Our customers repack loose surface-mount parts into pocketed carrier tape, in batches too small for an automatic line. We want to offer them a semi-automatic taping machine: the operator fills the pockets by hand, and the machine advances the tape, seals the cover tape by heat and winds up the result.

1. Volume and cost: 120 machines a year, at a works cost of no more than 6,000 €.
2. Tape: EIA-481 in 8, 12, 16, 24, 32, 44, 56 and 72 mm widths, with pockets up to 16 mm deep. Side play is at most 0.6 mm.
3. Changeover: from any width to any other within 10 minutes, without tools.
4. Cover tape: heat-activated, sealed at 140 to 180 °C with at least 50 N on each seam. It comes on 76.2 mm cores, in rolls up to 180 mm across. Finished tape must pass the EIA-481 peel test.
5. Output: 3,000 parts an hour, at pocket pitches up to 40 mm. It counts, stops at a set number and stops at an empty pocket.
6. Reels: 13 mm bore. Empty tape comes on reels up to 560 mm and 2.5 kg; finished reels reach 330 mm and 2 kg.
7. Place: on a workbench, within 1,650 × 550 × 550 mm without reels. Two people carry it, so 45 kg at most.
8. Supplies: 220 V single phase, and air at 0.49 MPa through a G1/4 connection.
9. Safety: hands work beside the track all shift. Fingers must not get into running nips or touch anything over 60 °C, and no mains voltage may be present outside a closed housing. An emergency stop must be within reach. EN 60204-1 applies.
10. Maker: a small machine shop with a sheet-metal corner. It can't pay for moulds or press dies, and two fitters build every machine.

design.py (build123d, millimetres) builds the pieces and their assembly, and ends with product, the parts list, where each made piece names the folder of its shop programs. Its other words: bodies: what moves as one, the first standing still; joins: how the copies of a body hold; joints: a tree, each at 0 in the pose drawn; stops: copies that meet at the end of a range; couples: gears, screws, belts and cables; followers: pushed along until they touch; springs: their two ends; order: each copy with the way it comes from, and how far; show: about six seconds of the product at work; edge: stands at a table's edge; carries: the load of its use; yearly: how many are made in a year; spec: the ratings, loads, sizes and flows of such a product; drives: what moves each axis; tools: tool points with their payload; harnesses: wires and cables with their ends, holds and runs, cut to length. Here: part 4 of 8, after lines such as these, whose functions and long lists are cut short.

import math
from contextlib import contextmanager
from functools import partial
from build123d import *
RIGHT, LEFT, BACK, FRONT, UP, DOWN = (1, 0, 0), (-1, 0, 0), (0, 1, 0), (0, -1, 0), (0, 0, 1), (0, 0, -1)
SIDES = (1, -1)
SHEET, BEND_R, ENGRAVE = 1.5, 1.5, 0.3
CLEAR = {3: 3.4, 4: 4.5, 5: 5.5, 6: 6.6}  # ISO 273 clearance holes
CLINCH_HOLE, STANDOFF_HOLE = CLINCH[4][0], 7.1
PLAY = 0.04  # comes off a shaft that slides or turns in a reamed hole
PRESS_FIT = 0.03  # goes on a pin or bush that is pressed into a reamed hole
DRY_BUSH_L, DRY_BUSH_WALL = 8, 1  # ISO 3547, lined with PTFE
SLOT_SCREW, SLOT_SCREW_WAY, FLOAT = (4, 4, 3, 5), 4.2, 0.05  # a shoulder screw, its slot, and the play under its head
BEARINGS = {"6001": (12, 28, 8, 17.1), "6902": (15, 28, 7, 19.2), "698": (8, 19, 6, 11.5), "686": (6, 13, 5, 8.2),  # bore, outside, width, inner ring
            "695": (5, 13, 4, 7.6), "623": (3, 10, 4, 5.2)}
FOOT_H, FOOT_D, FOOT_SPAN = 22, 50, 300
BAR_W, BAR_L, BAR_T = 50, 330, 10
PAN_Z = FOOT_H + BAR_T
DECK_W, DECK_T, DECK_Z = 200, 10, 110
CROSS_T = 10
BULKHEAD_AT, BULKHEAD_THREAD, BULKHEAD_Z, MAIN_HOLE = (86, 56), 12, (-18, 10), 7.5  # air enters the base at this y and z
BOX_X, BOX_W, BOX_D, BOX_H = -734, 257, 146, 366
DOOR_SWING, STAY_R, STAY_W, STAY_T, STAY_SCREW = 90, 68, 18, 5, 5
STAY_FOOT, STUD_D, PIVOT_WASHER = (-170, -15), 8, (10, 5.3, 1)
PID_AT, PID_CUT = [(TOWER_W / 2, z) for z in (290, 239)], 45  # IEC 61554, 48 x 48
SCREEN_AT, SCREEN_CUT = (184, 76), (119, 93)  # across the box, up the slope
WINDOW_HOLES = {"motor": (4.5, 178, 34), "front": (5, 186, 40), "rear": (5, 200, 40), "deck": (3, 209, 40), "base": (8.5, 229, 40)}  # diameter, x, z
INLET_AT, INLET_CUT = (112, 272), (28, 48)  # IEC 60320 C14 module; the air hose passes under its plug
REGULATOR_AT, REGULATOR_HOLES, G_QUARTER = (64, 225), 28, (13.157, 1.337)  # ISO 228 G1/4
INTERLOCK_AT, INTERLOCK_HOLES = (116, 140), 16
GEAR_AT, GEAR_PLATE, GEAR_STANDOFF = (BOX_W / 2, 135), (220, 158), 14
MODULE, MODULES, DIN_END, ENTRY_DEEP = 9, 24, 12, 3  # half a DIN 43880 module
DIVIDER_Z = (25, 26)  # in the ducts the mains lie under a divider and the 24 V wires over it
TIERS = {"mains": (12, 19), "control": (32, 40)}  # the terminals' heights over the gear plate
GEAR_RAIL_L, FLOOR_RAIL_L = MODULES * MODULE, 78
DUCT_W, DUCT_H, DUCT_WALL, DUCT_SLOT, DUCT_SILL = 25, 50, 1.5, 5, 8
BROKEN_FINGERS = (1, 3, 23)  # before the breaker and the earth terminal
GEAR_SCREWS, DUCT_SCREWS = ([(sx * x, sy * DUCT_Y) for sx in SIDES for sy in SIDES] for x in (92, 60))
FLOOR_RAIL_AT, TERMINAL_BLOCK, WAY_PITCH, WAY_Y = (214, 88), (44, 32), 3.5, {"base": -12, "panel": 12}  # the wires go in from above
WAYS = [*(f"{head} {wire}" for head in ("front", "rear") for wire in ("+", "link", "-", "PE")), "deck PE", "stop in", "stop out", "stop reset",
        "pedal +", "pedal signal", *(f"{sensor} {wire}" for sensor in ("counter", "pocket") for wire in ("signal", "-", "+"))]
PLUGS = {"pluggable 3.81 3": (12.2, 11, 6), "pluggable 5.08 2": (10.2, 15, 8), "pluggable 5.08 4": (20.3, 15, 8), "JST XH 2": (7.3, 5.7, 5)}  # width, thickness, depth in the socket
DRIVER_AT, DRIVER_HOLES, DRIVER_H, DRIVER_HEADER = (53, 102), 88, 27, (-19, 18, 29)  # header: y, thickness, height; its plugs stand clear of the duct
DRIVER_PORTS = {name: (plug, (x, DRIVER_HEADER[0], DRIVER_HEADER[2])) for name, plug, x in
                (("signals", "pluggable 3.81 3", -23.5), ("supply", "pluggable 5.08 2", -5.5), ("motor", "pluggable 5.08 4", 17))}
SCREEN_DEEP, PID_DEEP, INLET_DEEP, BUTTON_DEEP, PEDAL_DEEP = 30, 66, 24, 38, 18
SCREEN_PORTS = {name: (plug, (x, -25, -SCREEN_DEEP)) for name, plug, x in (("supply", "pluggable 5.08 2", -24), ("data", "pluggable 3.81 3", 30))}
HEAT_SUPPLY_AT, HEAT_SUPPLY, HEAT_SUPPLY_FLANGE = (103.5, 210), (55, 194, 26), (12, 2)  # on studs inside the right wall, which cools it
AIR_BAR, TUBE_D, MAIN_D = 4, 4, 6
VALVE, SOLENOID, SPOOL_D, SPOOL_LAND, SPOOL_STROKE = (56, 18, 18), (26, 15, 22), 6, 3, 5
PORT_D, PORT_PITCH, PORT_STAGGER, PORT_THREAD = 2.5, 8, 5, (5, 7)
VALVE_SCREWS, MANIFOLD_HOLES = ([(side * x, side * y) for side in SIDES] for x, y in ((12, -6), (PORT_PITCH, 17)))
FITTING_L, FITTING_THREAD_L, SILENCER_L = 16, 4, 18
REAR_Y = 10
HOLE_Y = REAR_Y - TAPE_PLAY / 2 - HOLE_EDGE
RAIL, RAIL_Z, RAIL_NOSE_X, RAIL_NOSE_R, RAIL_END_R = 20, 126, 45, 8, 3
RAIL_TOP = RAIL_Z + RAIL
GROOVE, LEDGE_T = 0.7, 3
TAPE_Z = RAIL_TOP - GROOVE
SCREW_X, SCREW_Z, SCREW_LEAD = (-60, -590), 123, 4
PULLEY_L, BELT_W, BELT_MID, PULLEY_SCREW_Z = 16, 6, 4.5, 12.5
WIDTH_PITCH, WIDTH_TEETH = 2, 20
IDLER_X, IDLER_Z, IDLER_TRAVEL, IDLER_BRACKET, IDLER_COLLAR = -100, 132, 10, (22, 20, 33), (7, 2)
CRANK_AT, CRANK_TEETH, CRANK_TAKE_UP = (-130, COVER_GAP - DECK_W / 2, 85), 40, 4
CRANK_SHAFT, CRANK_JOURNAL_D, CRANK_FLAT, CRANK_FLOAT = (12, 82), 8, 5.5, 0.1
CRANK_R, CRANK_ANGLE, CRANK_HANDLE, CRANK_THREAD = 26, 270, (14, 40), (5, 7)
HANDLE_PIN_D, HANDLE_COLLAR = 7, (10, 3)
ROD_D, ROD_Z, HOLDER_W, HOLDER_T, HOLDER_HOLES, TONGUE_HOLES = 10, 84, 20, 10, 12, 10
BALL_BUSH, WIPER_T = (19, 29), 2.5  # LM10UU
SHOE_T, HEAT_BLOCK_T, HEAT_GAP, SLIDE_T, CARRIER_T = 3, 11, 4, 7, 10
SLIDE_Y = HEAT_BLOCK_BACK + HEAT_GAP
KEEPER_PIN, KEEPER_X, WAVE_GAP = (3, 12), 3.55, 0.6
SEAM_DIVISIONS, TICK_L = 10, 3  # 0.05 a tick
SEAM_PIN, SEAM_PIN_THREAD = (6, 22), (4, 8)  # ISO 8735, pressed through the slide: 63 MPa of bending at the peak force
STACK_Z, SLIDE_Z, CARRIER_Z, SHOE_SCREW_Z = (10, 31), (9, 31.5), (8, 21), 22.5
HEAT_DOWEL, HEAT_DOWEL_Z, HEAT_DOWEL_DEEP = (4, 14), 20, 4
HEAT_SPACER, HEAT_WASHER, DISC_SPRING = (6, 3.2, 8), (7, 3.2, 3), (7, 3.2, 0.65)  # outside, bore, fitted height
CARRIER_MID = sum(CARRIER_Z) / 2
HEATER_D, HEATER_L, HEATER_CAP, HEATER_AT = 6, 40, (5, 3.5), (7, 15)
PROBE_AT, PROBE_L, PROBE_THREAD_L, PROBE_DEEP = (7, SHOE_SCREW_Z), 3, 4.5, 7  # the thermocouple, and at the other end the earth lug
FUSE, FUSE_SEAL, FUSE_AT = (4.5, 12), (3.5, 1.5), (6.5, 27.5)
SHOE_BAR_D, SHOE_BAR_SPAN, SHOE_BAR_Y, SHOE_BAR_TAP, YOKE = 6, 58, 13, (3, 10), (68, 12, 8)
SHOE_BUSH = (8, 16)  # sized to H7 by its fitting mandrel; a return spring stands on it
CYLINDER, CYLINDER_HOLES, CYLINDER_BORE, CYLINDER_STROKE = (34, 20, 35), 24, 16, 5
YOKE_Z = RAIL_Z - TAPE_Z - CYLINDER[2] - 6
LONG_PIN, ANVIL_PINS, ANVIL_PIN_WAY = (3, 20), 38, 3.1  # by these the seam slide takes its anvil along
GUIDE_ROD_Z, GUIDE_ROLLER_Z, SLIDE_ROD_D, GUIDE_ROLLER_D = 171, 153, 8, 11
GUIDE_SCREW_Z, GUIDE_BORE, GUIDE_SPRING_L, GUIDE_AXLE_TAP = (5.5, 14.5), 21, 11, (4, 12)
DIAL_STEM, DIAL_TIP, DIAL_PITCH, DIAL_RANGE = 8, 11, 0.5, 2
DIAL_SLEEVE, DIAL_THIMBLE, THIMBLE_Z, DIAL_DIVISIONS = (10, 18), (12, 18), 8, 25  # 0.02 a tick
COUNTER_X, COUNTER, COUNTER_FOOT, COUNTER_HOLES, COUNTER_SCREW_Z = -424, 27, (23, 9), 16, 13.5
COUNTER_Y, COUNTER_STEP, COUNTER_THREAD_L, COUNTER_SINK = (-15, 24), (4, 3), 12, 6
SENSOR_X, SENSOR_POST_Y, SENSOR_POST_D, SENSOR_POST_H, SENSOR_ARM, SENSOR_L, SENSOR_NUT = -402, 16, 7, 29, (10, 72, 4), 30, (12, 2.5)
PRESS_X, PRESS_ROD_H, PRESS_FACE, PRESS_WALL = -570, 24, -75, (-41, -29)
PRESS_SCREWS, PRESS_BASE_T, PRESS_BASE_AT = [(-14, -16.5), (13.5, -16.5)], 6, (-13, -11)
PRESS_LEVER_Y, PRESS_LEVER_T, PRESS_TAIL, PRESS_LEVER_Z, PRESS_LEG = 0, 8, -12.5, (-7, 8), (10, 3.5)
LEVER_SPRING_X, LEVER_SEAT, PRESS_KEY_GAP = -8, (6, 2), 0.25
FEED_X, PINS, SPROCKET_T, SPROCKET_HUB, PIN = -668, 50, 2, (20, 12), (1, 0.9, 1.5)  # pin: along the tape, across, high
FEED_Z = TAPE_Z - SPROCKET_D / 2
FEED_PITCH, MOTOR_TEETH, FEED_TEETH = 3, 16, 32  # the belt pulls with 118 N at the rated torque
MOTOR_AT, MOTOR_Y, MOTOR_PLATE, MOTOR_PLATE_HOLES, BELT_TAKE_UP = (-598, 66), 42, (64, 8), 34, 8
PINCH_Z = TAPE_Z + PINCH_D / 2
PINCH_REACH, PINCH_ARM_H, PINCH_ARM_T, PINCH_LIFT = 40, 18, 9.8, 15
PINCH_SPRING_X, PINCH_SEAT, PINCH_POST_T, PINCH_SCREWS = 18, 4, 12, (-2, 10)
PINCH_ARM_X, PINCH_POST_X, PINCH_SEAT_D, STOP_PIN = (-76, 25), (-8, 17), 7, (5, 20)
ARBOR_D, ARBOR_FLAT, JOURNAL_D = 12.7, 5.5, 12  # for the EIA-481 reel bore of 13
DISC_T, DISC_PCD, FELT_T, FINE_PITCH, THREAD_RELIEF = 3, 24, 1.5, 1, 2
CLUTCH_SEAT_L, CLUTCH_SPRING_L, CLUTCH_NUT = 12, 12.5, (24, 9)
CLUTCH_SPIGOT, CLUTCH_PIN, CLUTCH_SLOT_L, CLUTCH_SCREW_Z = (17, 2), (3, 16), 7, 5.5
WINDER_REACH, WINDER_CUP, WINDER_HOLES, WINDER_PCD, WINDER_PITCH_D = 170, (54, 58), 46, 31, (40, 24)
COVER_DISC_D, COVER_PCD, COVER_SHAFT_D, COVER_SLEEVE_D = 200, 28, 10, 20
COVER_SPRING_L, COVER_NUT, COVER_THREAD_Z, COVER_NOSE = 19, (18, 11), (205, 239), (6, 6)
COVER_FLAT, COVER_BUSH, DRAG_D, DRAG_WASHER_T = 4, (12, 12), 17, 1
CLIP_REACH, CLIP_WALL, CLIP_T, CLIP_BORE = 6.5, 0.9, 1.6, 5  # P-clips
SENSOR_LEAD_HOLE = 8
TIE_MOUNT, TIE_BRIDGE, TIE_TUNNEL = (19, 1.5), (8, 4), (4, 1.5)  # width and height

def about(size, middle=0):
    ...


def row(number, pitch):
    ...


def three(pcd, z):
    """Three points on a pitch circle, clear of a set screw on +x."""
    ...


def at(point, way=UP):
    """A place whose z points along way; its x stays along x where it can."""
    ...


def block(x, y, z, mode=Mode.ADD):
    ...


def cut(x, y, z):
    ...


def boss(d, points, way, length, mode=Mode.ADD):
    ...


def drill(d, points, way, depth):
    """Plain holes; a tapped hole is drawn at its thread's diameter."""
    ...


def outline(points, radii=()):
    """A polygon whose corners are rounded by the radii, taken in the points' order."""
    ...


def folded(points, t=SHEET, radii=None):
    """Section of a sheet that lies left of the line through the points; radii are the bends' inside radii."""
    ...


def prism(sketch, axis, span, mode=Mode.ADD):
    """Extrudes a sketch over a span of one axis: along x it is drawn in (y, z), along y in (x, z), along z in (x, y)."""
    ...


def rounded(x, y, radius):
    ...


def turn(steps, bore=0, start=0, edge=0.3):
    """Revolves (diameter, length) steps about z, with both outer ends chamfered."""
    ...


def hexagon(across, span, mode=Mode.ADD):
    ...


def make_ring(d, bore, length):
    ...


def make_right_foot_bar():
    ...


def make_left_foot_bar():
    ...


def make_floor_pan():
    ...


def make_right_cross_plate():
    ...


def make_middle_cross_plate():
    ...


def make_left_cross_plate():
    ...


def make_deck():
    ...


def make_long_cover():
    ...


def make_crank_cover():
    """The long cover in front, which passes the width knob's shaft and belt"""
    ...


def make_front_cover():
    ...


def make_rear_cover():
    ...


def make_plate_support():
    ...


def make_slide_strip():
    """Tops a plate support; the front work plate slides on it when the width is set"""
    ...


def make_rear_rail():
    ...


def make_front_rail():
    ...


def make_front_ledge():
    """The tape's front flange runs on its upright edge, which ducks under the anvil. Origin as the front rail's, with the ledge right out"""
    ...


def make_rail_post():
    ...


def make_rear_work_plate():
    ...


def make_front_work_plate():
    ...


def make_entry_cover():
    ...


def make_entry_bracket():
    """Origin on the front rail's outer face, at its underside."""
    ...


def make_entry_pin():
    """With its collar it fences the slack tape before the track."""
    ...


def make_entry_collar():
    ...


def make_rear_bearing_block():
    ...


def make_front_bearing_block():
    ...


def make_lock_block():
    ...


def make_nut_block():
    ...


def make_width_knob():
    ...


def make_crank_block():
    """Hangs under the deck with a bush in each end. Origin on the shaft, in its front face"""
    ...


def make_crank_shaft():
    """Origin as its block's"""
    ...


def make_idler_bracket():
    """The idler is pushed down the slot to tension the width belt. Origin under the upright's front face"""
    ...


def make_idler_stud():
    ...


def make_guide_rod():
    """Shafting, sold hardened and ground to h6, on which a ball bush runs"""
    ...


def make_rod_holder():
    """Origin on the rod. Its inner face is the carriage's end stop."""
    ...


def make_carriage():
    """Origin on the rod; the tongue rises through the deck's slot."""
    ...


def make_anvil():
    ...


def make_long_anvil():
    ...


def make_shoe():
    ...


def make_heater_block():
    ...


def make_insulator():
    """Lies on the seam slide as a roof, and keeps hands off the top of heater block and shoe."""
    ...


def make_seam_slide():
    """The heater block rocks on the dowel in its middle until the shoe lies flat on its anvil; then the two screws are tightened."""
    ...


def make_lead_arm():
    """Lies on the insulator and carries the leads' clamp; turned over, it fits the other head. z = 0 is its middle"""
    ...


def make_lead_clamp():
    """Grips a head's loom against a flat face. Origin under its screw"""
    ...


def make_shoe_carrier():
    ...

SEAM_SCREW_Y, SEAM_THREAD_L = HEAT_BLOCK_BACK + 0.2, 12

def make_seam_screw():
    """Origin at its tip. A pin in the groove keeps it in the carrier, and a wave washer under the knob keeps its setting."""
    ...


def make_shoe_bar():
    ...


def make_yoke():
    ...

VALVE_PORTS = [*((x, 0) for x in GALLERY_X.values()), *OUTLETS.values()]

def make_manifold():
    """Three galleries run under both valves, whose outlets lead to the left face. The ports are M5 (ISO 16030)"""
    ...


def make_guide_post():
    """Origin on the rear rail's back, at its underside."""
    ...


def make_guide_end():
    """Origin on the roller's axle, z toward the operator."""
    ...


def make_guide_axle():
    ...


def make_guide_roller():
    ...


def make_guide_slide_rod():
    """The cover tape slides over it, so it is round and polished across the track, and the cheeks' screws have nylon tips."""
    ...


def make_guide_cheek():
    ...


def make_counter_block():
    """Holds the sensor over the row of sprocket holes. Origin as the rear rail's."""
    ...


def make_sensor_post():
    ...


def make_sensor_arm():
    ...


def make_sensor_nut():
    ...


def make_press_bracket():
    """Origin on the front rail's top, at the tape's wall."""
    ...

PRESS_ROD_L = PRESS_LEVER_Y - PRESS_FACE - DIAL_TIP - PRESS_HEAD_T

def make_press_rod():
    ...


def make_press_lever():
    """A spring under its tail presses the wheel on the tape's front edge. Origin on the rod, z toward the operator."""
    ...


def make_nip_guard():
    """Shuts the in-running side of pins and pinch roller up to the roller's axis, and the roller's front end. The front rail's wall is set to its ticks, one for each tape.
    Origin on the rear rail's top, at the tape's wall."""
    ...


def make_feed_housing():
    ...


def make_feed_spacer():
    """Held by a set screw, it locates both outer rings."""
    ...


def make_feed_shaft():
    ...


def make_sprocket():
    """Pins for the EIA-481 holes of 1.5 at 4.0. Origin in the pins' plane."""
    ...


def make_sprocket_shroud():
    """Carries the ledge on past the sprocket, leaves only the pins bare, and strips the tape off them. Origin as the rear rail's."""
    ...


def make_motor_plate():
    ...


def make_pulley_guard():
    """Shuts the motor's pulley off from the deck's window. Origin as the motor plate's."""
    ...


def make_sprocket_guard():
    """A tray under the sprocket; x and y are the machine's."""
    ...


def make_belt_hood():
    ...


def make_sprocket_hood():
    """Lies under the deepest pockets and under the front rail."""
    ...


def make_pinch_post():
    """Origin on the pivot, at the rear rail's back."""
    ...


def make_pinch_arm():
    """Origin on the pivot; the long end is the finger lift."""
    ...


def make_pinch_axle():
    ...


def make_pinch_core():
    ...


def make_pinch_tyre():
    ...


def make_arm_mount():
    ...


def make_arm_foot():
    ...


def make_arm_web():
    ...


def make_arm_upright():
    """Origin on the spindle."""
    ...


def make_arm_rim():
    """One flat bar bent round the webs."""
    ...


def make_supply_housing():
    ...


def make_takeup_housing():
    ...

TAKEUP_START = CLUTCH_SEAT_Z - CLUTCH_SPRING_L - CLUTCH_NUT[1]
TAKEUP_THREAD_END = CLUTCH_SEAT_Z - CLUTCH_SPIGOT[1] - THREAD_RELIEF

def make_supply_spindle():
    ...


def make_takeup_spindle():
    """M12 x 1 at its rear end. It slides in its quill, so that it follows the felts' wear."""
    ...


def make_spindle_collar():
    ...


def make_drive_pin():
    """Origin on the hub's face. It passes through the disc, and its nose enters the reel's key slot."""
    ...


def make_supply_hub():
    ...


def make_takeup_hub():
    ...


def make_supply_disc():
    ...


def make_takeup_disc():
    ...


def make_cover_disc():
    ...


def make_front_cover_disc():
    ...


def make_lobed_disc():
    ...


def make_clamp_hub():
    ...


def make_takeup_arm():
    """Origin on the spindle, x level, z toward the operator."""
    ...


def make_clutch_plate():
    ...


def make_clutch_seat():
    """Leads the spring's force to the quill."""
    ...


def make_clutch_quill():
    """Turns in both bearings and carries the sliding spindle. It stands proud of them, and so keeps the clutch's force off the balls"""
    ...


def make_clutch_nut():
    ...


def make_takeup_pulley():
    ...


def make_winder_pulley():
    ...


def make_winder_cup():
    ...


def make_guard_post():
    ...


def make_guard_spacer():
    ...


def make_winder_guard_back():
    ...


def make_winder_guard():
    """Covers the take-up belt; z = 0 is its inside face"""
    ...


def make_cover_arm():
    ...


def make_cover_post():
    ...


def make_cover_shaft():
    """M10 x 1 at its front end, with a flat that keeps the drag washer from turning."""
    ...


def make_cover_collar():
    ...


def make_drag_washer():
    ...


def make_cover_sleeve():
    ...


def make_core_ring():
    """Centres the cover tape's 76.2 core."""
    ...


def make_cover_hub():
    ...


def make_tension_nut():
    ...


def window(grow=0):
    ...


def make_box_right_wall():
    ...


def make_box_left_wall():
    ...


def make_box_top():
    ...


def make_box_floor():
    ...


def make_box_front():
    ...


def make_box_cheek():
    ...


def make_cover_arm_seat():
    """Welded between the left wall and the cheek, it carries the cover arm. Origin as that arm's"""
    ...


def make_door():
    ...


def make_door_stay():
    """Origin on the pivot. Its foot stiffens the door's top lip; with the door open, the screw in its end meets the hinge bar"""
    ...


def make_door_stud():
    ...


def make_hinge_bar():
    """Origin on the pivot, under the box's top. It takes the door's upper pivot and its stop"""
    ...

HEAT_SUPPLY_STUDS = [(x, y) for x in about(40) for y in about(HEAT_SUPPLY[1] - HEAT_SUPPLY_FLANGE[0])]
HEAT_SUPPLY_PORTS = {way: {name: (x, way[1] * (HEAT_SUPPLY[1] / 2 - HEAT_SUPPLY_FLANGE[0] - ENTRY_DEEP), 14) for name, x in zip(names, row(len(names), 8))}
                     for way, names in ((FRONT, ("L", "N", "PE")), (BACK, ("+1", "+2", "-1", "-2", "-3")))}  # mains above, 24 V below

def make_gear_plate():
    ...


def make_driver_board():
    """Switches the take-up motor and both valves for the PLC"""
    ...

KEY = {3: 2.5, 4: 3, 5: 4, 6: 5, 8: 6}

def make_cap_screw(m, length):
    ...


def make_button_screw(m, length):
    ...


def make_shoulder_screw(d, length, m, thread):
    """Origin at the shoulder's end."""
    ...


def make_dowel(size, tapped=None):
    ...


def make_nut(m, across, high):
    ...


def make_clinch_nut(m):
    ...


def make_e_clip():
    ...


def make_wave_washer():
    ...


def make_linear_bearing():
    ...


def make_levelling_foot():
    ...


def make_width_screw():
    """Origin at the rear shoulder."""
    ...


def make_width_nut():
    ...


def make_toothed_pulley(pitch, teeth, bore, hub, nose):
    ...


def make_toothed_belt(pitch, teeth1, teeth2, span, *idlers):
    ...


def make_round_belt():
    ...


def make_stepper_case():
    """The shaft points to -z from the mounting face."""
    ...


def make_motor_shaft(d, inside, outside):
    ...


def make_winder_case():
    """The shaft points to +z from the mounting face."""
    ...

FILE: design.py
def make_cylinder_rod():
    end = YOKE_Z + TAPE_Z - RAIL_Z
    with BuildPart() as piece:
        turn([(8 - PLAY, -end - 19), (CYLINDER_BORE - PLAY, 8)], start=end)
        drill(4, [(0, 0, end)], UP, 10)
    return piece.part


def make_air_elbow():
    """Its thread points to -z, its barb to -y."""
    with BuildPart() as piece:
        block(about(7), about(7), (0, 8))
        boss(5, [(0, 0, 0)], DOWN, 3.5)
        boss(3, [(0, 0, 4.5)], FRONT, 9)
        drill(2, [(0, 0, -3.5)], UP, 9)
        drill(1.6, [(0, 0, 4.5)], FRONT, 9)
    return piece.part


def make_heater():
    with BuildPart() as piece:
        turn([(HEATER_D, HEATER_L), HEATER_CAP], start=-HEATER_L / 2)
    return piece.part


def make_thermal_fuse():
    with BuildPart() as piece:
        turn([FUSE_SEAL, FUSE], start=-FUSE_SEAL[1], edge=0)
    return piece.part


def make_lead_bush(d, length):
    """Lines a hole that runs down from z = 0; its slit end has a barb."""
    with BuildPart() as piece:
        turn([(d, length), (d + 1, 1)], d - 1.2, start=-length, edge=0)
        revolve(Plane.XZ * outline([(d / 2 - 0.6, -length), (d / 2 + 0.35, -length), (d / 2 - 0.2, -length - 1.5), (d / 2 - 0.6, -length - 1.5)]), Axis.Z)
        for x, y in ((1.5, 2 * d), (2 * d, 1.5)):
            cut(about(x), about(y), about(14, -length))
    return piece.part


def make_p_clip(bore):
    eye = (CLIP_REACH, -3.5, bore / 2 + CLIP_WALL)
    with BuildPart() as piece:
        block((-3.5, CLIP_REACH), about(7), (0, CLIP_T))
        boss(bore + 2 * CLIP_WALL, [eye], BACK, 7)
        drill(bore, [eye], BACK, 7)
        drill(CLEAR[3], [(0, 0, 0)], UP, 2)
    return piece.part


def make_tie_mount():
    """The bundle lies along x on its bridge, and the tie passes under it."""
    (side, thick), (bridge, high), (tunnel, room) = TIE_MOUNT, TIE_BRIDGE, TIE_TUNNEL
    with BuildPart() as piece:
        prism(rounded(about(side), about(side), 2), "z", (0, thick))
        block(about(bridge), about(bridge), (thick, high))
        cut(about(tunnel), about(bridge), (thick, thick + room))
    return piece.part


def make_thermocouple():
    with BuildPart() as piece:
        turn([(4, PROBE_THREAD_L), (3, PROBE_L)], start=-PROBE_THREAD_L)
        hexagon(5, (0, 2))
    return piece.part


def make_handle_pin():
    length = CRANK_HANDLE[1]
    with BuildPart() as piece:
        turn([CRANK_THREAD, HANDLE_COLLAR, (HANDLE_PIN_D - 0.1, length - 2 * HANDLE_COLLAR[1]), HANDLE_COLLAR], start=-CRANK_THREAD[1])
        hexagon(KEY[5], (length - 3, length), Mode.SUBTRACT)
    return piece.part


def make_crank_handle():
    (d, length), (collar, high) = CRANK_HANDLE, HANDLE_COLLAR
    with BuildPart() as piece:
        turn([(d, length - high - CRANK_FLOAT)], HANDLE_PIN_D, start=high + CRANK_FLOAT, edge=1)
        drill(collar + 0.4, [(0, 0, length)], DOWN, high + CRANK_FLOAT)
    return piece.part


def make_dial_sleeve():
    top = (DIAL_SLEEVE[0] / 2 - ENGRAVE, DIAL_SLEEVE[0])
    with BuildPart() as piece:
        turn([(SLIDE_ROD_D, DIAL_STEM), DIAL_SLEEVE], 4, start=-DIAL_STEM)
        cut(about(ENGRAVE), top, about(2 * DIAL_RANGE + 2, THIMBLE_Z))  # index line
        for z in row(2 * DIAL_RANGE + 1, 1):
            cut((0, TICK_L), top, about(ENGRAVE, THIMBLE_Z + z))
    return piece.part


def make_dial_thimble():
    d, length = DIAL_THIMBLE
    with BuildPart() as piece:
        turn([DIAL_THIMBLE], start=THIMBLE_Z, edge=0.6)
        drill(DIAL_SLEEVE[0] + 0.2, [(0, 0, 0)], UP, DIAL_SLEEVE[1] + DIAL_RANGE)
        boss(4, [(0, 0, -DIAL_TIP)], UP, DIAL_TIP + THIMBLE_Z + length)
        with BuildSketch(Plane.XY.offset(THIMBLE_Z)), PolarLocations(d / 2, DIAL_DIVISIONS, start_angle=90):
            Rectangle(2 * ENGRAVE, ENGRAVE)
        extrude(amount=TICK_L, mode=Mode.SUBTRACT)
    return piece.part


def make_bulkhead_union():
    """Its hexagon bears on z = 0."""
    inside, outside = BULKHEAD_Z
    with BuildPart() as piece:
        turn([(BULKHEAD_THREAD, outside - inside)], start=inside, edge=0.6)
        hexagon(14, (0, 4))
        drill(4, [(0, 0, inside)], UP, outside - inside)
        drill(6, [(0, 0, inside), (0, 0, outside - ENTRY_DEEP)], UP, ENTRY_DEEP)
    return piece.part


def make_din_rail(length):
    """EN 60715, 35 x 7.5."""
    with BuildPart() as piece:
        prism(folded([(-17.5, 6.5), (-13.5, 6.5), (-13.5, 0), (13.5, 0), (13.5, 6.5), (17.5, 6.5)], 1, [0.5] * 4), "x", about(length))
        drill(CLEAR[4], [(x, 0, 0) for x in about(length - 2 * DIN_END)], UP, 1)
    return piece.part


def sockets(ports, way):
    """Recesses for plugs that come out this way; a port is a plug and the middle of its socket's mouth."""
    for plug, mouth in ports:
        wide, thick, deep = PLUGS[plug]
        with Locations(at(mouth, way)):
            cut(about(wide + 0.2), about(thick + 0.2), (-deep, 0))


def din_case(width, high, shoulder):
    """Snaps on a DIN rail whose back is z = 0."""
    block(about(width - 0.2), about(high), (4.5, shoulder))
    cut(about(width), about(35), (6.5, 7.5))
    cut(about(width), about(34), (4.5, 6.5))


def din_body(width, high, shoulder, poles, tiers):
    """Its upper row looks to -y. Each terminal has a screw from above and entries at tiers(side, pole)."""
    din_case(width, high, shoulder)
    for side in SIDES:
        drill(4.5, [(x, side * (high / 2 - 6), shoulder) for x in row(poles, width / poles)], DOWN, 3)
        drill(4, [(x, -side * high / 2, z) for pole, x in enumerate(row(poles, width / poles)) for z in tiers(side, pole)], (0, side, 0), ENTRY_DEEP)


def pole_tiers(mains, side, pole):
    """The first so many poles of the upper and the lower row carry the mains."""
    return TIERS["mains" if pole < mains[side < 0] else "control"]


def make_din_unit(width, high, deep, poles, mains, lever=False):
    with BuildPart() as piece:
        din_body(width, high, deep - 12, poles, partial(pole_tiers, mains))
        block(about(width - 0.2), about(45), (deep - 12, deep))
        if lever:
            block(about(width - 6), (-9, -2), (deep, deep + 8))
    return piece.part


def make_heater_supply():
    """Its base lies on z = 0."""
    (wide, length, high), (flange, t) = HEAT_SUPPLY, HEAT_SUPPLY_FLANGE
    with BuildPart() as piece:
        block(about(wide), about(length), (0, t))
        block(about(wide), about(length - 2 * flange), (t, high))
        drill(CLEAR[3], [(*p, 0) for p in HEAT_SUPPLY_STUDS], UP, t)
        for way, ports in HEAT_SUPPLY_PORTS.items():
            drill(4, ports.values(), way, ENTRY_DEEP)
    return piece.part


WAY_ENTRIES = {side: {way: (x, y, TERMINAL_BLOCK[1] - ENTRY_DEEP) for way, x in zip(WAYS, row(len(WAYS), WAY_PITCH))} for side, y in WAY_Y.items()}


def make_terminal_block():
    with BuildPart() as piece:
        din_case(len(WAYS) * WAY_PITCH + 4, *TERMINAL_BLOCK)  # with its end plates
        for entries in WAY_ENTRIES.values():
            drill(3, entries.values(), UP, ENTRY_DEEP)
            boss(2.5, [(x, y / 2, TERMINAL_BLOCK[1]) for x, y, _ in entries.values()], UP, 0.5)  # release buttons
    return piece.part


def make_wire_duct():
    with BuildPart() as piece:
        block(about(GEAR_RAIL_L), about(DUCT_W), (0, DUCT_H))
        block(about(GEAR_RAIL_L), about(DUCT_W + 1), (DUCT_H - 2, DUCT_H))  # the lid catches here
        cut(about(GEAR_RAIL_L), about(DUCT_W - 2 * DUCT_WALL), (DUCT_WALL, DUCT_H))
        cut(about(GEAR_RAIL_L), about(DUCT_W - 2 * DUCT_WALL + 1), DIVIDER_Z)
        with Locations((0, 0, DUCT_SILL + DUCT_H / 2)), GridLocations(MODULE, 0, MODULES, 1):
            Box(DUCT_SLOT, 2 * DUCT_W, DUCT_H, mode=Mode.SUBTRACT)
        for finger in BROKEN_FINGERS:
            cut(about(MODULE, finger * MODULE - GEAR_RAIL_L / 2), about(2 * DUCT_W), (DUCT_SILL, DUCT_H))
        for d, points in ((CLEAR[4], DUCT_SCREWS), (9, GEAR_SCREWS)):
            drill(d, [(x, 0, 0) for x, _ in points[::2]], UP, DUCT_WALL)
    return piece.part


def make_duct_divider():
    with BuildPart() as piece:
        block(about(GEAR_RAIL_L), about(DUCT_W - 2 * DUCT_WALL + 1), DIVIDER_Z)
    return piece.part


def make_duct_lid():
    with BuildPart() as piece:
        block(about(GEAR_RAIL_L), about(DUCT_W + 3), (-3.5, DUCT_WALL))
        cut(about(GEAR_RAIL_L), about(DUCT_W + 1), (-2, 0))
        cut(about(GEAR_RAIL_L), about(DUCT_W), (-3.5, 0))
    return piece.part


def make_cable_entry():
    """Closes the window to the base; its membrane is pierced for each bundle, and grips it."""
    with BuildPart() as piece:
        prism(window(2), "y", (-1, SHEET + 1))
        prism(window(3), "y", (0, SHEET), Mode.SUBTRACT)
        prism(window(-1), "y", (-1, SHEET + 1), Mode.SUBTRACT)
        prism(window(), "y", (0, SHEET))
        for d, x, z in WINDOW_HOLES.values():
            drill(d, [(x, 0, z)], BACK, SHEET)
    return piece.part


def make_gland():
    with BuildPart() as piece:
        turn([(12, 13.5), (16.8, 16.5)], 3.5, start=-8, edge=1)
        hexagon(15, (0, 3.5))
        drill(3.5, [(0, 0, 0)], UP, 3.5)
    return piece.part


LUG_T, LUG_END, LOCK_WASHER = 0.8, (14, 0, 2), (8, 4.3, 0.5)


def make_ring_lug():
    with BuildPart() as piece:
        turn([(7.5, LUG_T)], 4.3, edge=0)
        block((3, 8), about(3), (0, LUG_T))
        boss(4, [LUG_END], LEFT, 7)
        drill(2.4, [LUG_END], LEFT, 1)
    return piece.part


INTERLOCK_TERMINALS = {name: (x, 0, ENTRY_DEEP - 14) for name, x in (("13", 12), ("14", 20))}


def make_door_switch():
    """Its side lies on x = 0; the shut door holds its plunger in."""
    with BuildPart() as piece:
        prism(rounded((0, 32), about(22), 2), "z", about(28))
        boss(6, [(26, 11, 0)], BACK, BOX_D - SHEET - INTERLOCK_AT[0] - 11)
        drill(4, [(0, 0, z) for z in about(INTERLOCK_HOLES)], RIGHT, 8)
        drill(4, INTERLOCK_TERMINALS.values(), DOWN, ENTRY_DEEP)
    return piece.part


def panel_unit(bezel, hole, deep):
    """Stands on a panel's face at z = 0; two clips catch behind the sheet."""
    prism(rounded(about(bezel[0]), about(bezel[1]), 2), "z", (0, bezel[2]))
    block(about(hole[0] - 0.2), about(hole[1] - 0.2), (-deep, 0))
    prism(outline([(-hole[0] / 2 - 0.5, -SHEET), (hole[0] / 2 + 0.5, -SHEET), (hole[0] / 2 - 0.5, -SHEET - 8), (0.5 - hole[0] / 2, -SHEET - 8)]), "y", about(16))


def make_touch_screen():
    with BuildPart() as piece:
        panel_unit((128, 102, 4), SCREEN_CUT, SCREEN_DEEP)
        cut(about(96), about(56), (3.4, 4))
        sockets(SCREEN_PORTS.values(), DOWN)
    return piece.part


PID_TERMINALS = {kind: {name: (x, y, ENTRY_DEEP - PID_DEEP) for name, y in zip(names, row(6, 7)[first:])} for kind, x, first, names in
                 (("mains", -14, 2, ("N", "L")), ("sensor", 14, 0, ("K-", "K+")), ("control", 14, 2, ("AL2", "AL1", "OUT-", "OUT+")))}
INLET_TABS = {name: (x, y, -INLET_DEEP) for name, x, y in (("L", -5, 4), ("N", 5, 4), ("PE", 0, -15))}


def make_temperature_controller():
    with BuildPart() as piece:
        panel_unit((48, 48, 6), (PID_CUT, PID_CUT), PID_DEEP)
        cut(about(40), (-6, 20), (5.5, 6))
        boss(6, [(x, -15, 6) for x in (-15, -5, 5, 15)], UP, 0.8)
        drill(4, [entry for entries in PID_TERMINALS.values() for entry in entries.values()], DOWN, ENTRY_DEEP)
    return piece.part


def make_mains_inlet():
    with BuildPart() as piece:
        panel_unit((32, 52, 3), INLET_CUT, INLET_DEEP)
        for x, y, z in INLET_TABS.values():
            block(about(0.8, x), about(4.8, y), (z - 7, z))  # DIN 46244
        cut(about(24), (-21, -5), (-13, 3))
        for x, y in ((-7, -15), (0, -11), (7, -15)):
            block(about(2, x), about(4, y), (-13, -1))
        block(about(22), (-2, 6), (3, 4))  # fuse drawer
        block(about(18), (10, 21), (3, 7))  # rocker
    return piece.part


CONTACT_PITCH = 9
STOP_CONTACTS, PUSH_CONTACTS = ({name: (x * CONTACT_PITCH / 2, y * CONTACT_PITCH / 2, ENTRY_DEEP - BUTTON_DEEP) for name, (x, y) in zip(names, ((1, 1), (1, -1), (-1, 1), (-1, -1)))}
                                for names in (("11", "22", "12", "21"), ("13", "14")))


def make_button(head, contacts):
    with BuildPart() as piece:
        turn([(19, 24), (22, 14), *head], start=-BUTTON_DEEP, edge=1.5)
        drill(3, contacts.values(), DOWN, ENTRY_DEEP)
    return piece.part


def make_stepper_driver():
    body, (middle, thick, top) = about(DRIVER_HOLES - 12), DRIVER_HEADER
    with BuildPart() as piece:
        block(about(DRIVER_HOLES + 8), about(56), (0, 3))
        block(body, about(56), (3, DRIVER_H))
        block(about(64), about(thick, middle), (DRIVER_H, top))
        sockets(DRIVER_PORTS.values(), UP)
        for y in row(6, 6):
            cut(body, about(3, y + 8), (DRIVER_H - 8, DRIVER_H))
        drill(CLEAR[4], [(x, 0, 0) for x in about(DRIVER_HOLES)], UP, 3)
    return piece.part


SPOOL_L = 4 * PORT_PITCH + SPOOL_STROKE + 2 * SPOOL_LAND + 2
SPOOL_Z = VALVE[2] / 2
SOLENOID_END = (VALVE[0] / 2 + SOLENOID[0], 0, SPOOL_Z)
SOLENOID_PORT = ("JST XH 2", SOLENOID_END)


def make_valve_body():
    """5/2, for a manifold."""
    (length, width, high), room = VALVE, about(SPOOL_L + SPOOL_STROKE)
    with BuildPart() as piece:
        block(about(length), about(width), (0, high))
        prism(rounded(about(SOLENOID[1]), (0, SOLENOID[2]), 2), "x", (length / 2, SOLENOID_END[0]))
        boss(5, [(length / 2 + 5, 0, SOLENOID[2])], UP, 1.5)  # manual override
        sockets([SOLENOID_PORT], RIGHT)
        drill(SPOOL_D, [(room[0], 0, SPOOL_Z)], RIGHT, room[1] - room[0])
        drill(2 * PORT_STAGGER + 1, [(x - SPOOL_LAND / 2, 0, SPOOL_Z) for x, _ in VALVE_PORTS], RIGHT, SPOOL_LAND)
        drill(PORT_D, [(*p, 0) for p in VALVE_PORTS], UP, SPOOL_Z)
        drill(1, [(x, 0, high) for x in about(room[1] - room[0] - 2)], DOWN, SPOOL_Z)  # vents
        drill(CLEAR[3], [(*p, 0) for p in VALVE_SCREWS], UP, high)
    return piece.part


def make_valve_spool():
    """Its two inner lands lie on one or the other side of the outlets."""
    land = (SPOOL_D - PLAY, SPOOL_LAND)
    middle, outer = ((SPOOL_D / 2, span - SPOOL_LAND) for span in (2 * PORT_PITCH, (SPOOL_L - SPOOL_LAND) / 2 - PORT_PITCH))
    with BuildPart() as piece:
        turn([land, outer, land, middle, land, outer, land], start=-SPOOL_L / 2)
    return piece.part


def make_o_ring(bore, cord):
    with BuildPart() as piece:
        Torus((bore + cord) / 2, cord / 2)
    return piece.part


def make_push_in(tube):
    """Its hexagon bears on z = 0."""
    with BuildPart() as piece:
        turn([(PORT_THREAD[0], FITTING_THREAD_L), (tube + 3.8, FITTING_L - 2.5), (tube + 1.5, 1), (tube + 3.8, 1.5)], start=-FITTING_THREAD_L)
        hexagon(tube + 4, (0, 5))
        drill(2.5, [(0, 0, FITTING_L)], DOWN, FITTING_L + FITTING_THREAD_L)
        drill(tube, [(0, 0, FITTING_L)], DOWN, ENTRY_DEEP)
    return piece.part


def make_silencer():
    """Its needle throttles the exhaust, and so sets the shoes' speed."""
    with BuildPart() as piece:
        turn([(PORT_THREAD[0], FITTING_THREAD_L), (7, SILENCER_L - 8), (3, 5), (7, 3)], start=-FITTING_THREAD_L)
        hexagon(8, (0, 4))
        drill(2.5, [(0, 0, -FITTING_THREAD_L)], UP, FITTING_THREAD_L + SILENCER_L / 2)
        drill(2, [(-4, 0, SILENCER_L / 2 - 2)], RIGHT, 8)
    return piece.part


REGULATOR_OUTLET = (-20, -29, -20)


def make_filter_regulator():
    """Its back lies on x = 0; the inlet looks to +y, the gauge to -x."""
    middle = -20
    with BuildPart() as piece:
        block((-40, 0), about(40), about(36))
        boss(28, [(middle, 0, 18)], UP, 42)  # knob
        boss(34, [(middle, 0, -18)], DOWN, 58)  # bowl
        boss(10, [(middle, 0, -76)], DOWN, 14)  # drain
        boss(38, [(-40, 0, 0)], LEFT, 16)
        drill(34, [(-56, 0, 0)], RIGHT, 1)
        drill(G_QUARTER[0], [(middle, 20, 0)], FRONT, 12)
        boss(13, [(middle, -20, 0)], FRONT, 16)
        boss(11, [(middle, -29, 0)], DOWN, 20)  # outlet elbow
        drill(4, [(middle, 20, 0)], FRONT, 51)
        drill(4.2, [(middle, -29, 2)], DOWN, 22)
        drill(MAIN_D, [REGULATOR_OUTLET], UP, ENTRY_DEEP)
        drill(4, [(0, y, 0) for y in about(REGULATOR_HOLES)], LEFT, 8)
    return piece.part


# ======================================================================== felts and springs
SPRINGS = {"guide": (0.6, 7, GUIDE_SPRING_L, 20),  # wire, outside, fitted and free length
           "press": (1.1, 11, PRESS_ROD_L + PRESS_WALL[0] - PRESS_LEVER_Y, 29),  # 18 to 29 N, against 11 N of friction in bushes and wheel
           "lever": (0.6, 5, PRESS_ROD_H + PRESS_LEVER_Z[0] - PRESS_BASE_T + 2 * LEVER_SEAT[1], 22.5),  # 10 N, 7 N at the press wheel
           "shoe": (0.6, 7.6, RAIL - SHOE_BUSH[1] - GROOVE + CARRIER_Z[0], 17),  # two hold a head of 2.6 N up with 7.5 N when the air fails
           "pinch": (0.8, 6, PINCH_Z - PINCH_ARM_H / 2 - RAIL_TOP + 2 * PINCH_SEAT, 28),
           "brake": (0.9, 6.3, 6, 8),  # 29 N, a drag of 0.05 N m
           "clutch": (1.8, 20.8, CLUTCH_SPRING_L, 17),  # 24 N, the clutch slips at 0.2 N m; its nut sets 0.07 to 0.3
           "cover": (1.2, 14, COVER_SPRING_L, 30)}  # 16 N, the cover tape pulls with 1 N
BRAKE_PLUG = (6.5, 2.5)


def coil(kind):
    wire, outside, fitted, _ = SPRINGS[kind]
    return make_ring(outside, outside - 2 * wire, fitted)


def make_guide_spring():
    return coil("guide")


def make_press_spring():
    return coil("press")


def make_lever_spring():
    return coil("lever")


def make_shoe_spring():
    return coil("shoe")


def make_pinch_spring():
    return coil("pinch")


def make_brake_spring():
    return coil("brake")


def make_clutch_spring():
    return coil("clutch")


def make_cover_spring():
    return coil("cover")


def make_brake_plug():
    return make_ring(BRAKE_PLUG[0], 0, BRAKE_PLUG[1])


def make_rod_wiper():
    """Soaked in oil, it wipes and oils a guide rod"""
    return make_ring(BALL_BUSH[0] + 0.5, ROD_D, WIPER_T)


def make_clutch_felt():
    return make_ring(WINDER_PITCH_D[0] - 1, JOURNAL_D + 0.3, FELT_T)


def make_drag_felt():
    return make_ring(DRAG_D, COVER_SHAFT_D + 0.3, FELT_T)


# ======================================================================== pieces list
MAKERS, PIECES = {}, {}
GREY = "#8b8b82 paint"
PAINTED, PAINTED_BAR, PLATED = ("steel DC01", GREY), ("mild steel S235", GREY), ("mild steel S235", "zinc steel")
ANODISED, ANODISED_SHEET = ("aluminium 6061-T6", "#96968e anodised aluminium"), ("aluminium 5052-H32", "#96968e anodised aluminium")
STAINLESS, STAINLESS_SHEET = ("stainless steel 303", "stainless steel"), ("stainless steel 304", "#8e8e86 brushed stainless steel")


def thread(male, d, pitch, start, end):
    """A thread between two points, or two heights on z."""
    start, end = (list(p) if isinstance(p, tuple) else [0, 0, p] for p in (start, end))
    return {"male": male, "d": d, "pitch": pitch, "from": start, "to": end}


def made(stock, *makers):
    """Lists pieces by their functions' names: make_rear_rail is the Rear rail, in the folder rear_rail."""
    for make in makers:
        folder = make.__name__.removeprefix("make_")
        name = folder.replace("_", " ").capitalize()
        MAKERS[name], PIECES[name] = make, {"folder": folder, "material": stock[0], "finish": stock[1]}


def bought(name, what, make, *sizes, **words):
    MAKERS[name], PIECES[name] = partial(make, *sizes), {"bought": what, **words}
    return name


made(PLATED, make_right_foot_bar, make_left_foot_bar)
made(("aluminium 5052-H32", PAINTED[1]), make_long_cover, make_crank_cover, make_front_cover, make_rear_cover)
made(PAINTED, make_floor_pan, make_sprocket_guard, make_belt_hood, make_sprocket_hood, make_pulley_guard,
     make_winder_guard, make_winder_guard_back, make_idler_bracket,
     make_box_right_wall, make_box_left_wall, make_box_top, make_box_floor, make_box_front, make_box_cheek, make_door)
made(PAINTED_BAR, make_arm_foot, make_arm_web, make_arm_upright, make_arm_rim, make_cover_arm_seat, make_door_stud, make_hinge_bar, make_door_stay)
made(("galvanised steel DX51D", "zinc steel"), make_gear_plate)

made(ANODISED, make_right_cross_plate, make_middle_cross_plate, make_left_cross_plate, make_deck, make_plate_support, make_rear_rail, make_front_rail, make_rail_post,
     make_entry_bracket, make_rear_bearing_block, make_front_bearing_block, make_lock_block, make_nut_block, make_width_knob, make_crank_block, make_rod_holder, make_carriage,
     make_seam_slide, make_lead_arm, make_shoe_carrier, make_yoke, make_manifold, make_guide_post, make_guide_end, make_counter_block, make_press_bracket, make_press_lever, make_nip_guard,
     make_feed_housing, make_motor_plate, make_pinch_post, make_pinch_arm, make_pinch_core, make_arm_mount, make_supply_housing, make_takeup_housing,
     make_supply_hub, make_takeup_hub, make_clamp_hub, make_takeup_arm, make_takeup_pulley, make_winder_pulley, make_winder_cup, make_clutch_plate, make_clutch_seat,
     make_sprocket_shroud, make_clutch_nut, make_cover_arm, make_cover_post, make_core_ring, make_cover_hub, make_tension_nut, make_cover_sleeve, make_guard_post, make_guard_spacer)
made(ANODISED_SHEET, make_supply_disc, make_takeup_disc, make_cover_disc, make_front_cover_disc, make_lobed_disc)
made(STAINLESS_SHEET, make_rear_work_plate, make_front_work_plate, make_front_ledge, make_entry_cover, make_sensor_arm, make_drag_washer)
made(STAINLESS, make_entry_collar, make_seam_screw, make_shoe_bar, make_guide_cheek, make_sensor_post, make_sensor_nut, make_press_rod, make_feed_shaft, make_pinch_axle,
     make_spindle_collar, make_feed_spacer, make_cover_collar, make_idler_stud)
made(("stainless steel 17-4PH", "stainless steel"),  # slender and overhung; the bar is bought aged, H1025
     make_supply_spindle, make_takeup_spindle, make_cover_shaft, make_entry_pin, make_drive_pin, make_guide_axle, make_guide_slide_rod, make_crank_shaft)
made(("hardened shaft steel", "chrome"), make_guide_rod)  # cut from shafting that is sold hard-chromed
made(("tool steel O1", "steel"), make_anvil, make_long_anvil, make_shoe)
made(("stainless steel 420", "stainless steel"), make_sprocket)
made(("brass C360", "nickel"), make_heater_block)
made(("bronze CuSn12", "bronze"), make_clutch_quill)
made(("PEEK", "#85857a plastic"), make_insulator, make_lead_clamp)
made(("acetal (POM)", "#9a9a92 plastic"), make_guide_roller)
made(("PTFE slideway liner", "#6f7d78 plastic"), make_slide_strip)
made(("rubber PU", "#7d7d72 rubber"), make_pinch_tyre)
made(("FR4", "green plastic"), make_driver_board)
made(("felt", "grey felt"), make_brake_plug, make_clutch_felt, make_drag_felt, make_rod_wiper)
made(("stainless steel 304", "stainless steel"), make_guide_spring, make_press_spring, make_lever_spring, make_shoe_spring, make_pinch_spring,
     make_brake_spring, make_clutch_spring, make_cover_spring)
for name in ("Right foot bar", "Left foot bar"):
    PIECES[name]["threads"] = [thread(False, 10, 1.5, (0, y, 0), (0, y, BAR_T)) for y in about(FOOT_SPAN)]
PIECES["Seam screw"]["threads"] = [thread(True, 4, DIAL_PITCH, 0, SEAM_THREAD_L - 1)]
PIECES["Seam slide"]["threads"] = [thread(False, 4, DIAL_PITCH, (0, SLIDE_Y, CARRIER_MID), (0, SLIDE_Y + SLIDE_T, CARRIER_MID))]
PIECES["Counter block"]["threads"] = [thread(False, 4, 0.7, (0, HOLE_Y - REAR_Y, RAIL + COUNTER), (0, HOLE_Y - REAR_Y, RAIL + COUNTER - COUNTER_THREAD_L))]
PIECES["Takeup spindle"]["threads"] = [thread(True, JOURNAL_D, FINE_PITCH, TAKEUP_START, TAKEUP_THREAD_END)]
PIECES["Clutch nut"]["threads"] = [thread(False, JOURNAL_D, FINE_PITCH, 0, CLUTCH_NUT[1] + CLUTCH_SPIGOT[1])]
PIECES["Cover shaft"]["threads"] = [thread(True, COVER_SHAFT_D, FINE_PITCH, *COVER_THREAD_Z)]
PIECES["Tension nut"]["threads"] = [thread(False, COVER_SHAFT_D, FINE_PITCH, 0, COVER_NUT[1])]
PIECES["Sensor nut"]["threads"] = [thread(False, 4, 0.7, 0, SENSOR_NUT[1])]

STEEL, BRONZE, ALLOY = dict(material="steel", finish="steel"), dict(material="sintered bronze", finish="bronze"), dict(material="aluminium", finish="aluminium")
DARK, LIGHT, RUBBER = dict(material="PC V0", finish="black plastic"), dict(material="PC V0", finish="light grey plastic"), dict(material="rubber CR", finish="black rubber")
NYLON = dict(material="PA6", finish="black plastic")
bought("Levelling foot", "levelling foot M10, pad 50", make_levelling_foot, material="steel", finish="chrome", grams=85, threads=[thread(True, 10, 1.5, 16, PAN_Z - 0.5)])
bought("Foot lock nut", "ISO4035 M10", make_nut, 10, 16, 5)
bought("Thin nut", "ISO4035 M4", make_nut, 4, 7, 2)
bought("Earth screw", "ISO7380 M4x16", make_button_screw, 4, 16)
bought("Stay screw", f"ISO4762 M{STAY_SCREW}x16", make_cap_screw, STAY_SCREW, 16)
bought("Earth nut", "ISO4032 M4", make_nut, 4, 7, 3.2)
bought("Clinch nut", "CLINCH M4", make_clinch_nut, 4)
bought("Anchor nut", "CLINCH M3", make_clinch_nut, 3)
bought("Standoff", f"STANDOFF M4x{GEAR_STANDOFF}", make_ring, STANDOFF_HOLE, 4, GEAR_STANDOFF)
bought("Pivot washer", "NYLON M5", make_ring, *PIVOT_WASHER)
bought("Lock washer", "serrated lock washer DIN 6798 M4", make_ring, *LOCK_WASHER, material="spring steel", finish="zinc steel")
bought("E-clip", "DIN6799 6", make_e_clip)
for name, (d, length) in (("Stop pin", STOP_PIN), ("Keeper pin", KEEPER_PIN), ("Clutch pin", CLUTCH_PIN), ("Long pin", LONG_PIN)):
    bought(name, f"ISO2338 {d}x{length}", make_ring, d, 0, length)
bought("Wave washer", "single-wave preload washer 6.4 x 12 x 0.2, 1.4 high, 17 N at 0.6", make_wave_washer, material="spring steel", finish="steel", flexible=True)
ZIRCONIA = dict(material="zirconia", finish="white ceramic")
bought("Heat washer", "ceramic washer 3.2 x 7 x 3, zirconia", make_ring, *HEAT_WASHER, **ZIRCONIA)
bought("Heat spacer", "ceramic spacer 3.2 x 6 x 8, zirconia, ground ends", make_ring, *HEAT_SPACER, **ZIRCONIA)
bought("Heat dowel", "ceramic dowel pin 4 h6 x 14, zirconia", make_dowel, HEAT_DOWEL, **ZIRCONIA)
bought("Disc spring", "conical spring washer DIN 6796 M3, 0.85 high, 1.1 kN at 0.65", make_ring, *DISC_SPRING, material="spring steel", finish="steel")
for name, d in (("Press bush", SLIDE_ROD_D), ("Crank bush", CRANK_JOURNAL_D), ("Pulley bush", JOURNAL_D)):
    bought(name, f"wrapped dry bush {d} x {d + 2 * DRY_BUSH_WALL} x {DRY_BUSH_L}, bronze lined with PTFE", make_ring, d + 2 * DRY_BUSH_WALL + PRESS_FIT, d, DRY_BUSH_L,
           material="phosphor bronze", finish="bronze")
HANDLE = "revolving handle 14 x 40, M5"
bought("Handle pin", HANDLE, make_handle_pin, **STEEL, threads=[thread(True, CRANK_THREAD[0], 0.8, 0, -CRANK_THREAD[1])])
bought("Crank handle", HANDLE, make_crank_handle, **NYLON)
bought("Slot screw", "shoulder screw 4 x 4, M3", make_shoulder_screw, *SLOT_SCREW, **STEEL, threads=[thread(True, SLOT_SCREW[2], 0.5, 0, -SLOT_SCREW[3])])
bought("Deck bush", "snap-in cable bush for an 8 hole", make_lead_bush, SENSOR_LEAD_HOLE, DECK_T, **NYLON)
bought("Tube bush", "snap-in bush for tube 6 in a 7.5 hole", make_lead_bush, MAIN_HOLE, CROSS_T, **NYLON)
bought("Cable clip", f"P-clip that grips a bundle of {CLIP_BORE}", make_p_clip, CLIP_BORE, **NYLON)
bought("Tie mount", "self-adhesive cable tie mount 19 x 19", make_tie_mount, **NYLON)
bought("Cover bush", "sintered bush 10 x 12 x 12", make_ring, COVER_BUSH[0] + PRESS_FIT, COVER_SHAFT_D, COVER_BUSH[1], **BRONZE)
bought("Linear bearing", "linear ball bearing LM10UU, 10 x 19 x 29, sealed", make_linear_bearing, **STEEL, grams=30)
bought("Shoe bush", "sintered bush 6 x 8 x 16", make_ring, SHOE_BUSH[0] + PRESS_FIT, SHOE_BAR_D, SHOE_BUSH[1], **BRONZE)
bought("Seam pin", "hardened dowel pin with internal thread, ISO 8735 6 x 22", make_dowel, SEAM_PIN, SEAM_PIN_THREAD, **STEEL,
       threads=[thread(False, SEAM_PIN_THREAD[0], 0.7, SEAM_PIN[1], SEAM_PIN[1] - SEAM_PIN_THREAD[1])])
bought("Pinch pivot", "shoulder screw 6 x 10, M5", make_shoulder_screw, 6, PINCH_ARM_T + 0.2, 5, 9, **STEEL, threads=[thread(True, 5, 0.8, 0, -9)])
bought("Door pivot", "shoulder screw 5 x 4, M4", make_shoulder_screw, 5, 4, 4, 7, **STEEL, threads=[thread(True, 4, 0.7, 0, -7)])
LEAD_SCREW = "lead screw Tr8x4 (P2) with turned ends and bronze flange nut"
bought("Width screw", LEAD_SCREW, make_width_screw, material="stainless steel 304", finish="stainless steel", grams=48)
bought("Width nut", LEAD_SCREW, make_width_nut, material="phosphor bronze", finish="bronze", grams=12)
for name, pitch, teeth, bore, hub, nose in (("Width pulley", WIDTH_PITCH, WIDTH_TEETH, 6, 15, 0), ("Motor pulley", FEED_PITCH, MOTOR_TEETH, 6.35, 16, 0),
                                            ("Feed pulley", FEED_PITCH, FEED_TEETH, 8, 20, 1), ("Crank pulley", WIDTH_PITCH, CRANK_TEETH, CRANK_SHAFT[0], 22, 0)):
    bought(name, f"toothed pulley {pitch}GT, {teeth} teeth, bore {bore}", make_toothed_pulley, pitch, teeth, bore, hub, nose, **ALLOY,
           threads=[thread(False, 4, 0.7, (bore / 2, 0, PULLEY_SCREW_Z), (hub / 2, 0, PULLEY_SCREW_Z))])
FEED_SPAN = Vector(MOTOR_AT[0] - FEED_X, MOTOR_AT[1] - FEED_Z)
CRANK_SPAN = Vector(CRANK_AT[0] - SCREW_X[0], CRANK_AT[2] - SCREW_Z)
bought("Crank belt", "toothed belt 2GT, 6 x 220", make_toothed_belt, WIDTH_PITCH, WIDTH_TEETH, CRANK_TEETH, CRANK_SPAN.length, **RUBBER)
bought("Width belt", "toothed belt 2GT, 6 x 1100", make_toothed_belt, WIDTH_PITCH, WIDTH_TEETH, WIDTH_TEETH, SCREW_X[0] - SCREW_X[1],
       (IDLER_X - SCREW_X[1], IDLER_Z - SCREW_Z, BEARINGS["695"][1]), **RUBBER)
bought("Feed belt", "toothed belt 3GT, 6 x 243", make_toothed_belt, FEED_PITCH, FEED_TEETH, MOTOR_TEETH, FEED_SPAN.length, **RUBBER)
bought("Takeup belt", "round belt 4 x 420, stretched 5%", make_round_belt, material="rubber PU", finish="#4f7d55 rubber")
STEPPER, WINDER = "stepper motor NEMA 23, 24 V 2.8 A, 1.2 N m", "DC gear motor 37 mm, 24 V 6 W, 100 rpm, 0.35 N m"
AIR_CYLINDER, DIAL = "compact air cylinder 16 x 5, double acting", "micrometer head 6.5 mm, stem 8"
bought("Feed motor case", STEPPER, make_stepper_case, material="steel", finish="black paint", grams=690)
bought("Feed motor shaft", STEPPER, make_motor_shaft, 6.35, 40, 20.6, **STEEL, grams=20)
bought("Takeup motor case", WINDER, make_winder_case, **STEEL, grams=190, threads=[thread(False, 3, 0.5, a, b) for a, b in zip(three(WINDER_PCD, 0), three(WINDER_PCD, -6))])
bought("Takeup motor shaft", WINDER, make_motor_shaft, 6, 19.8, 22, **STEEL, grams=10)
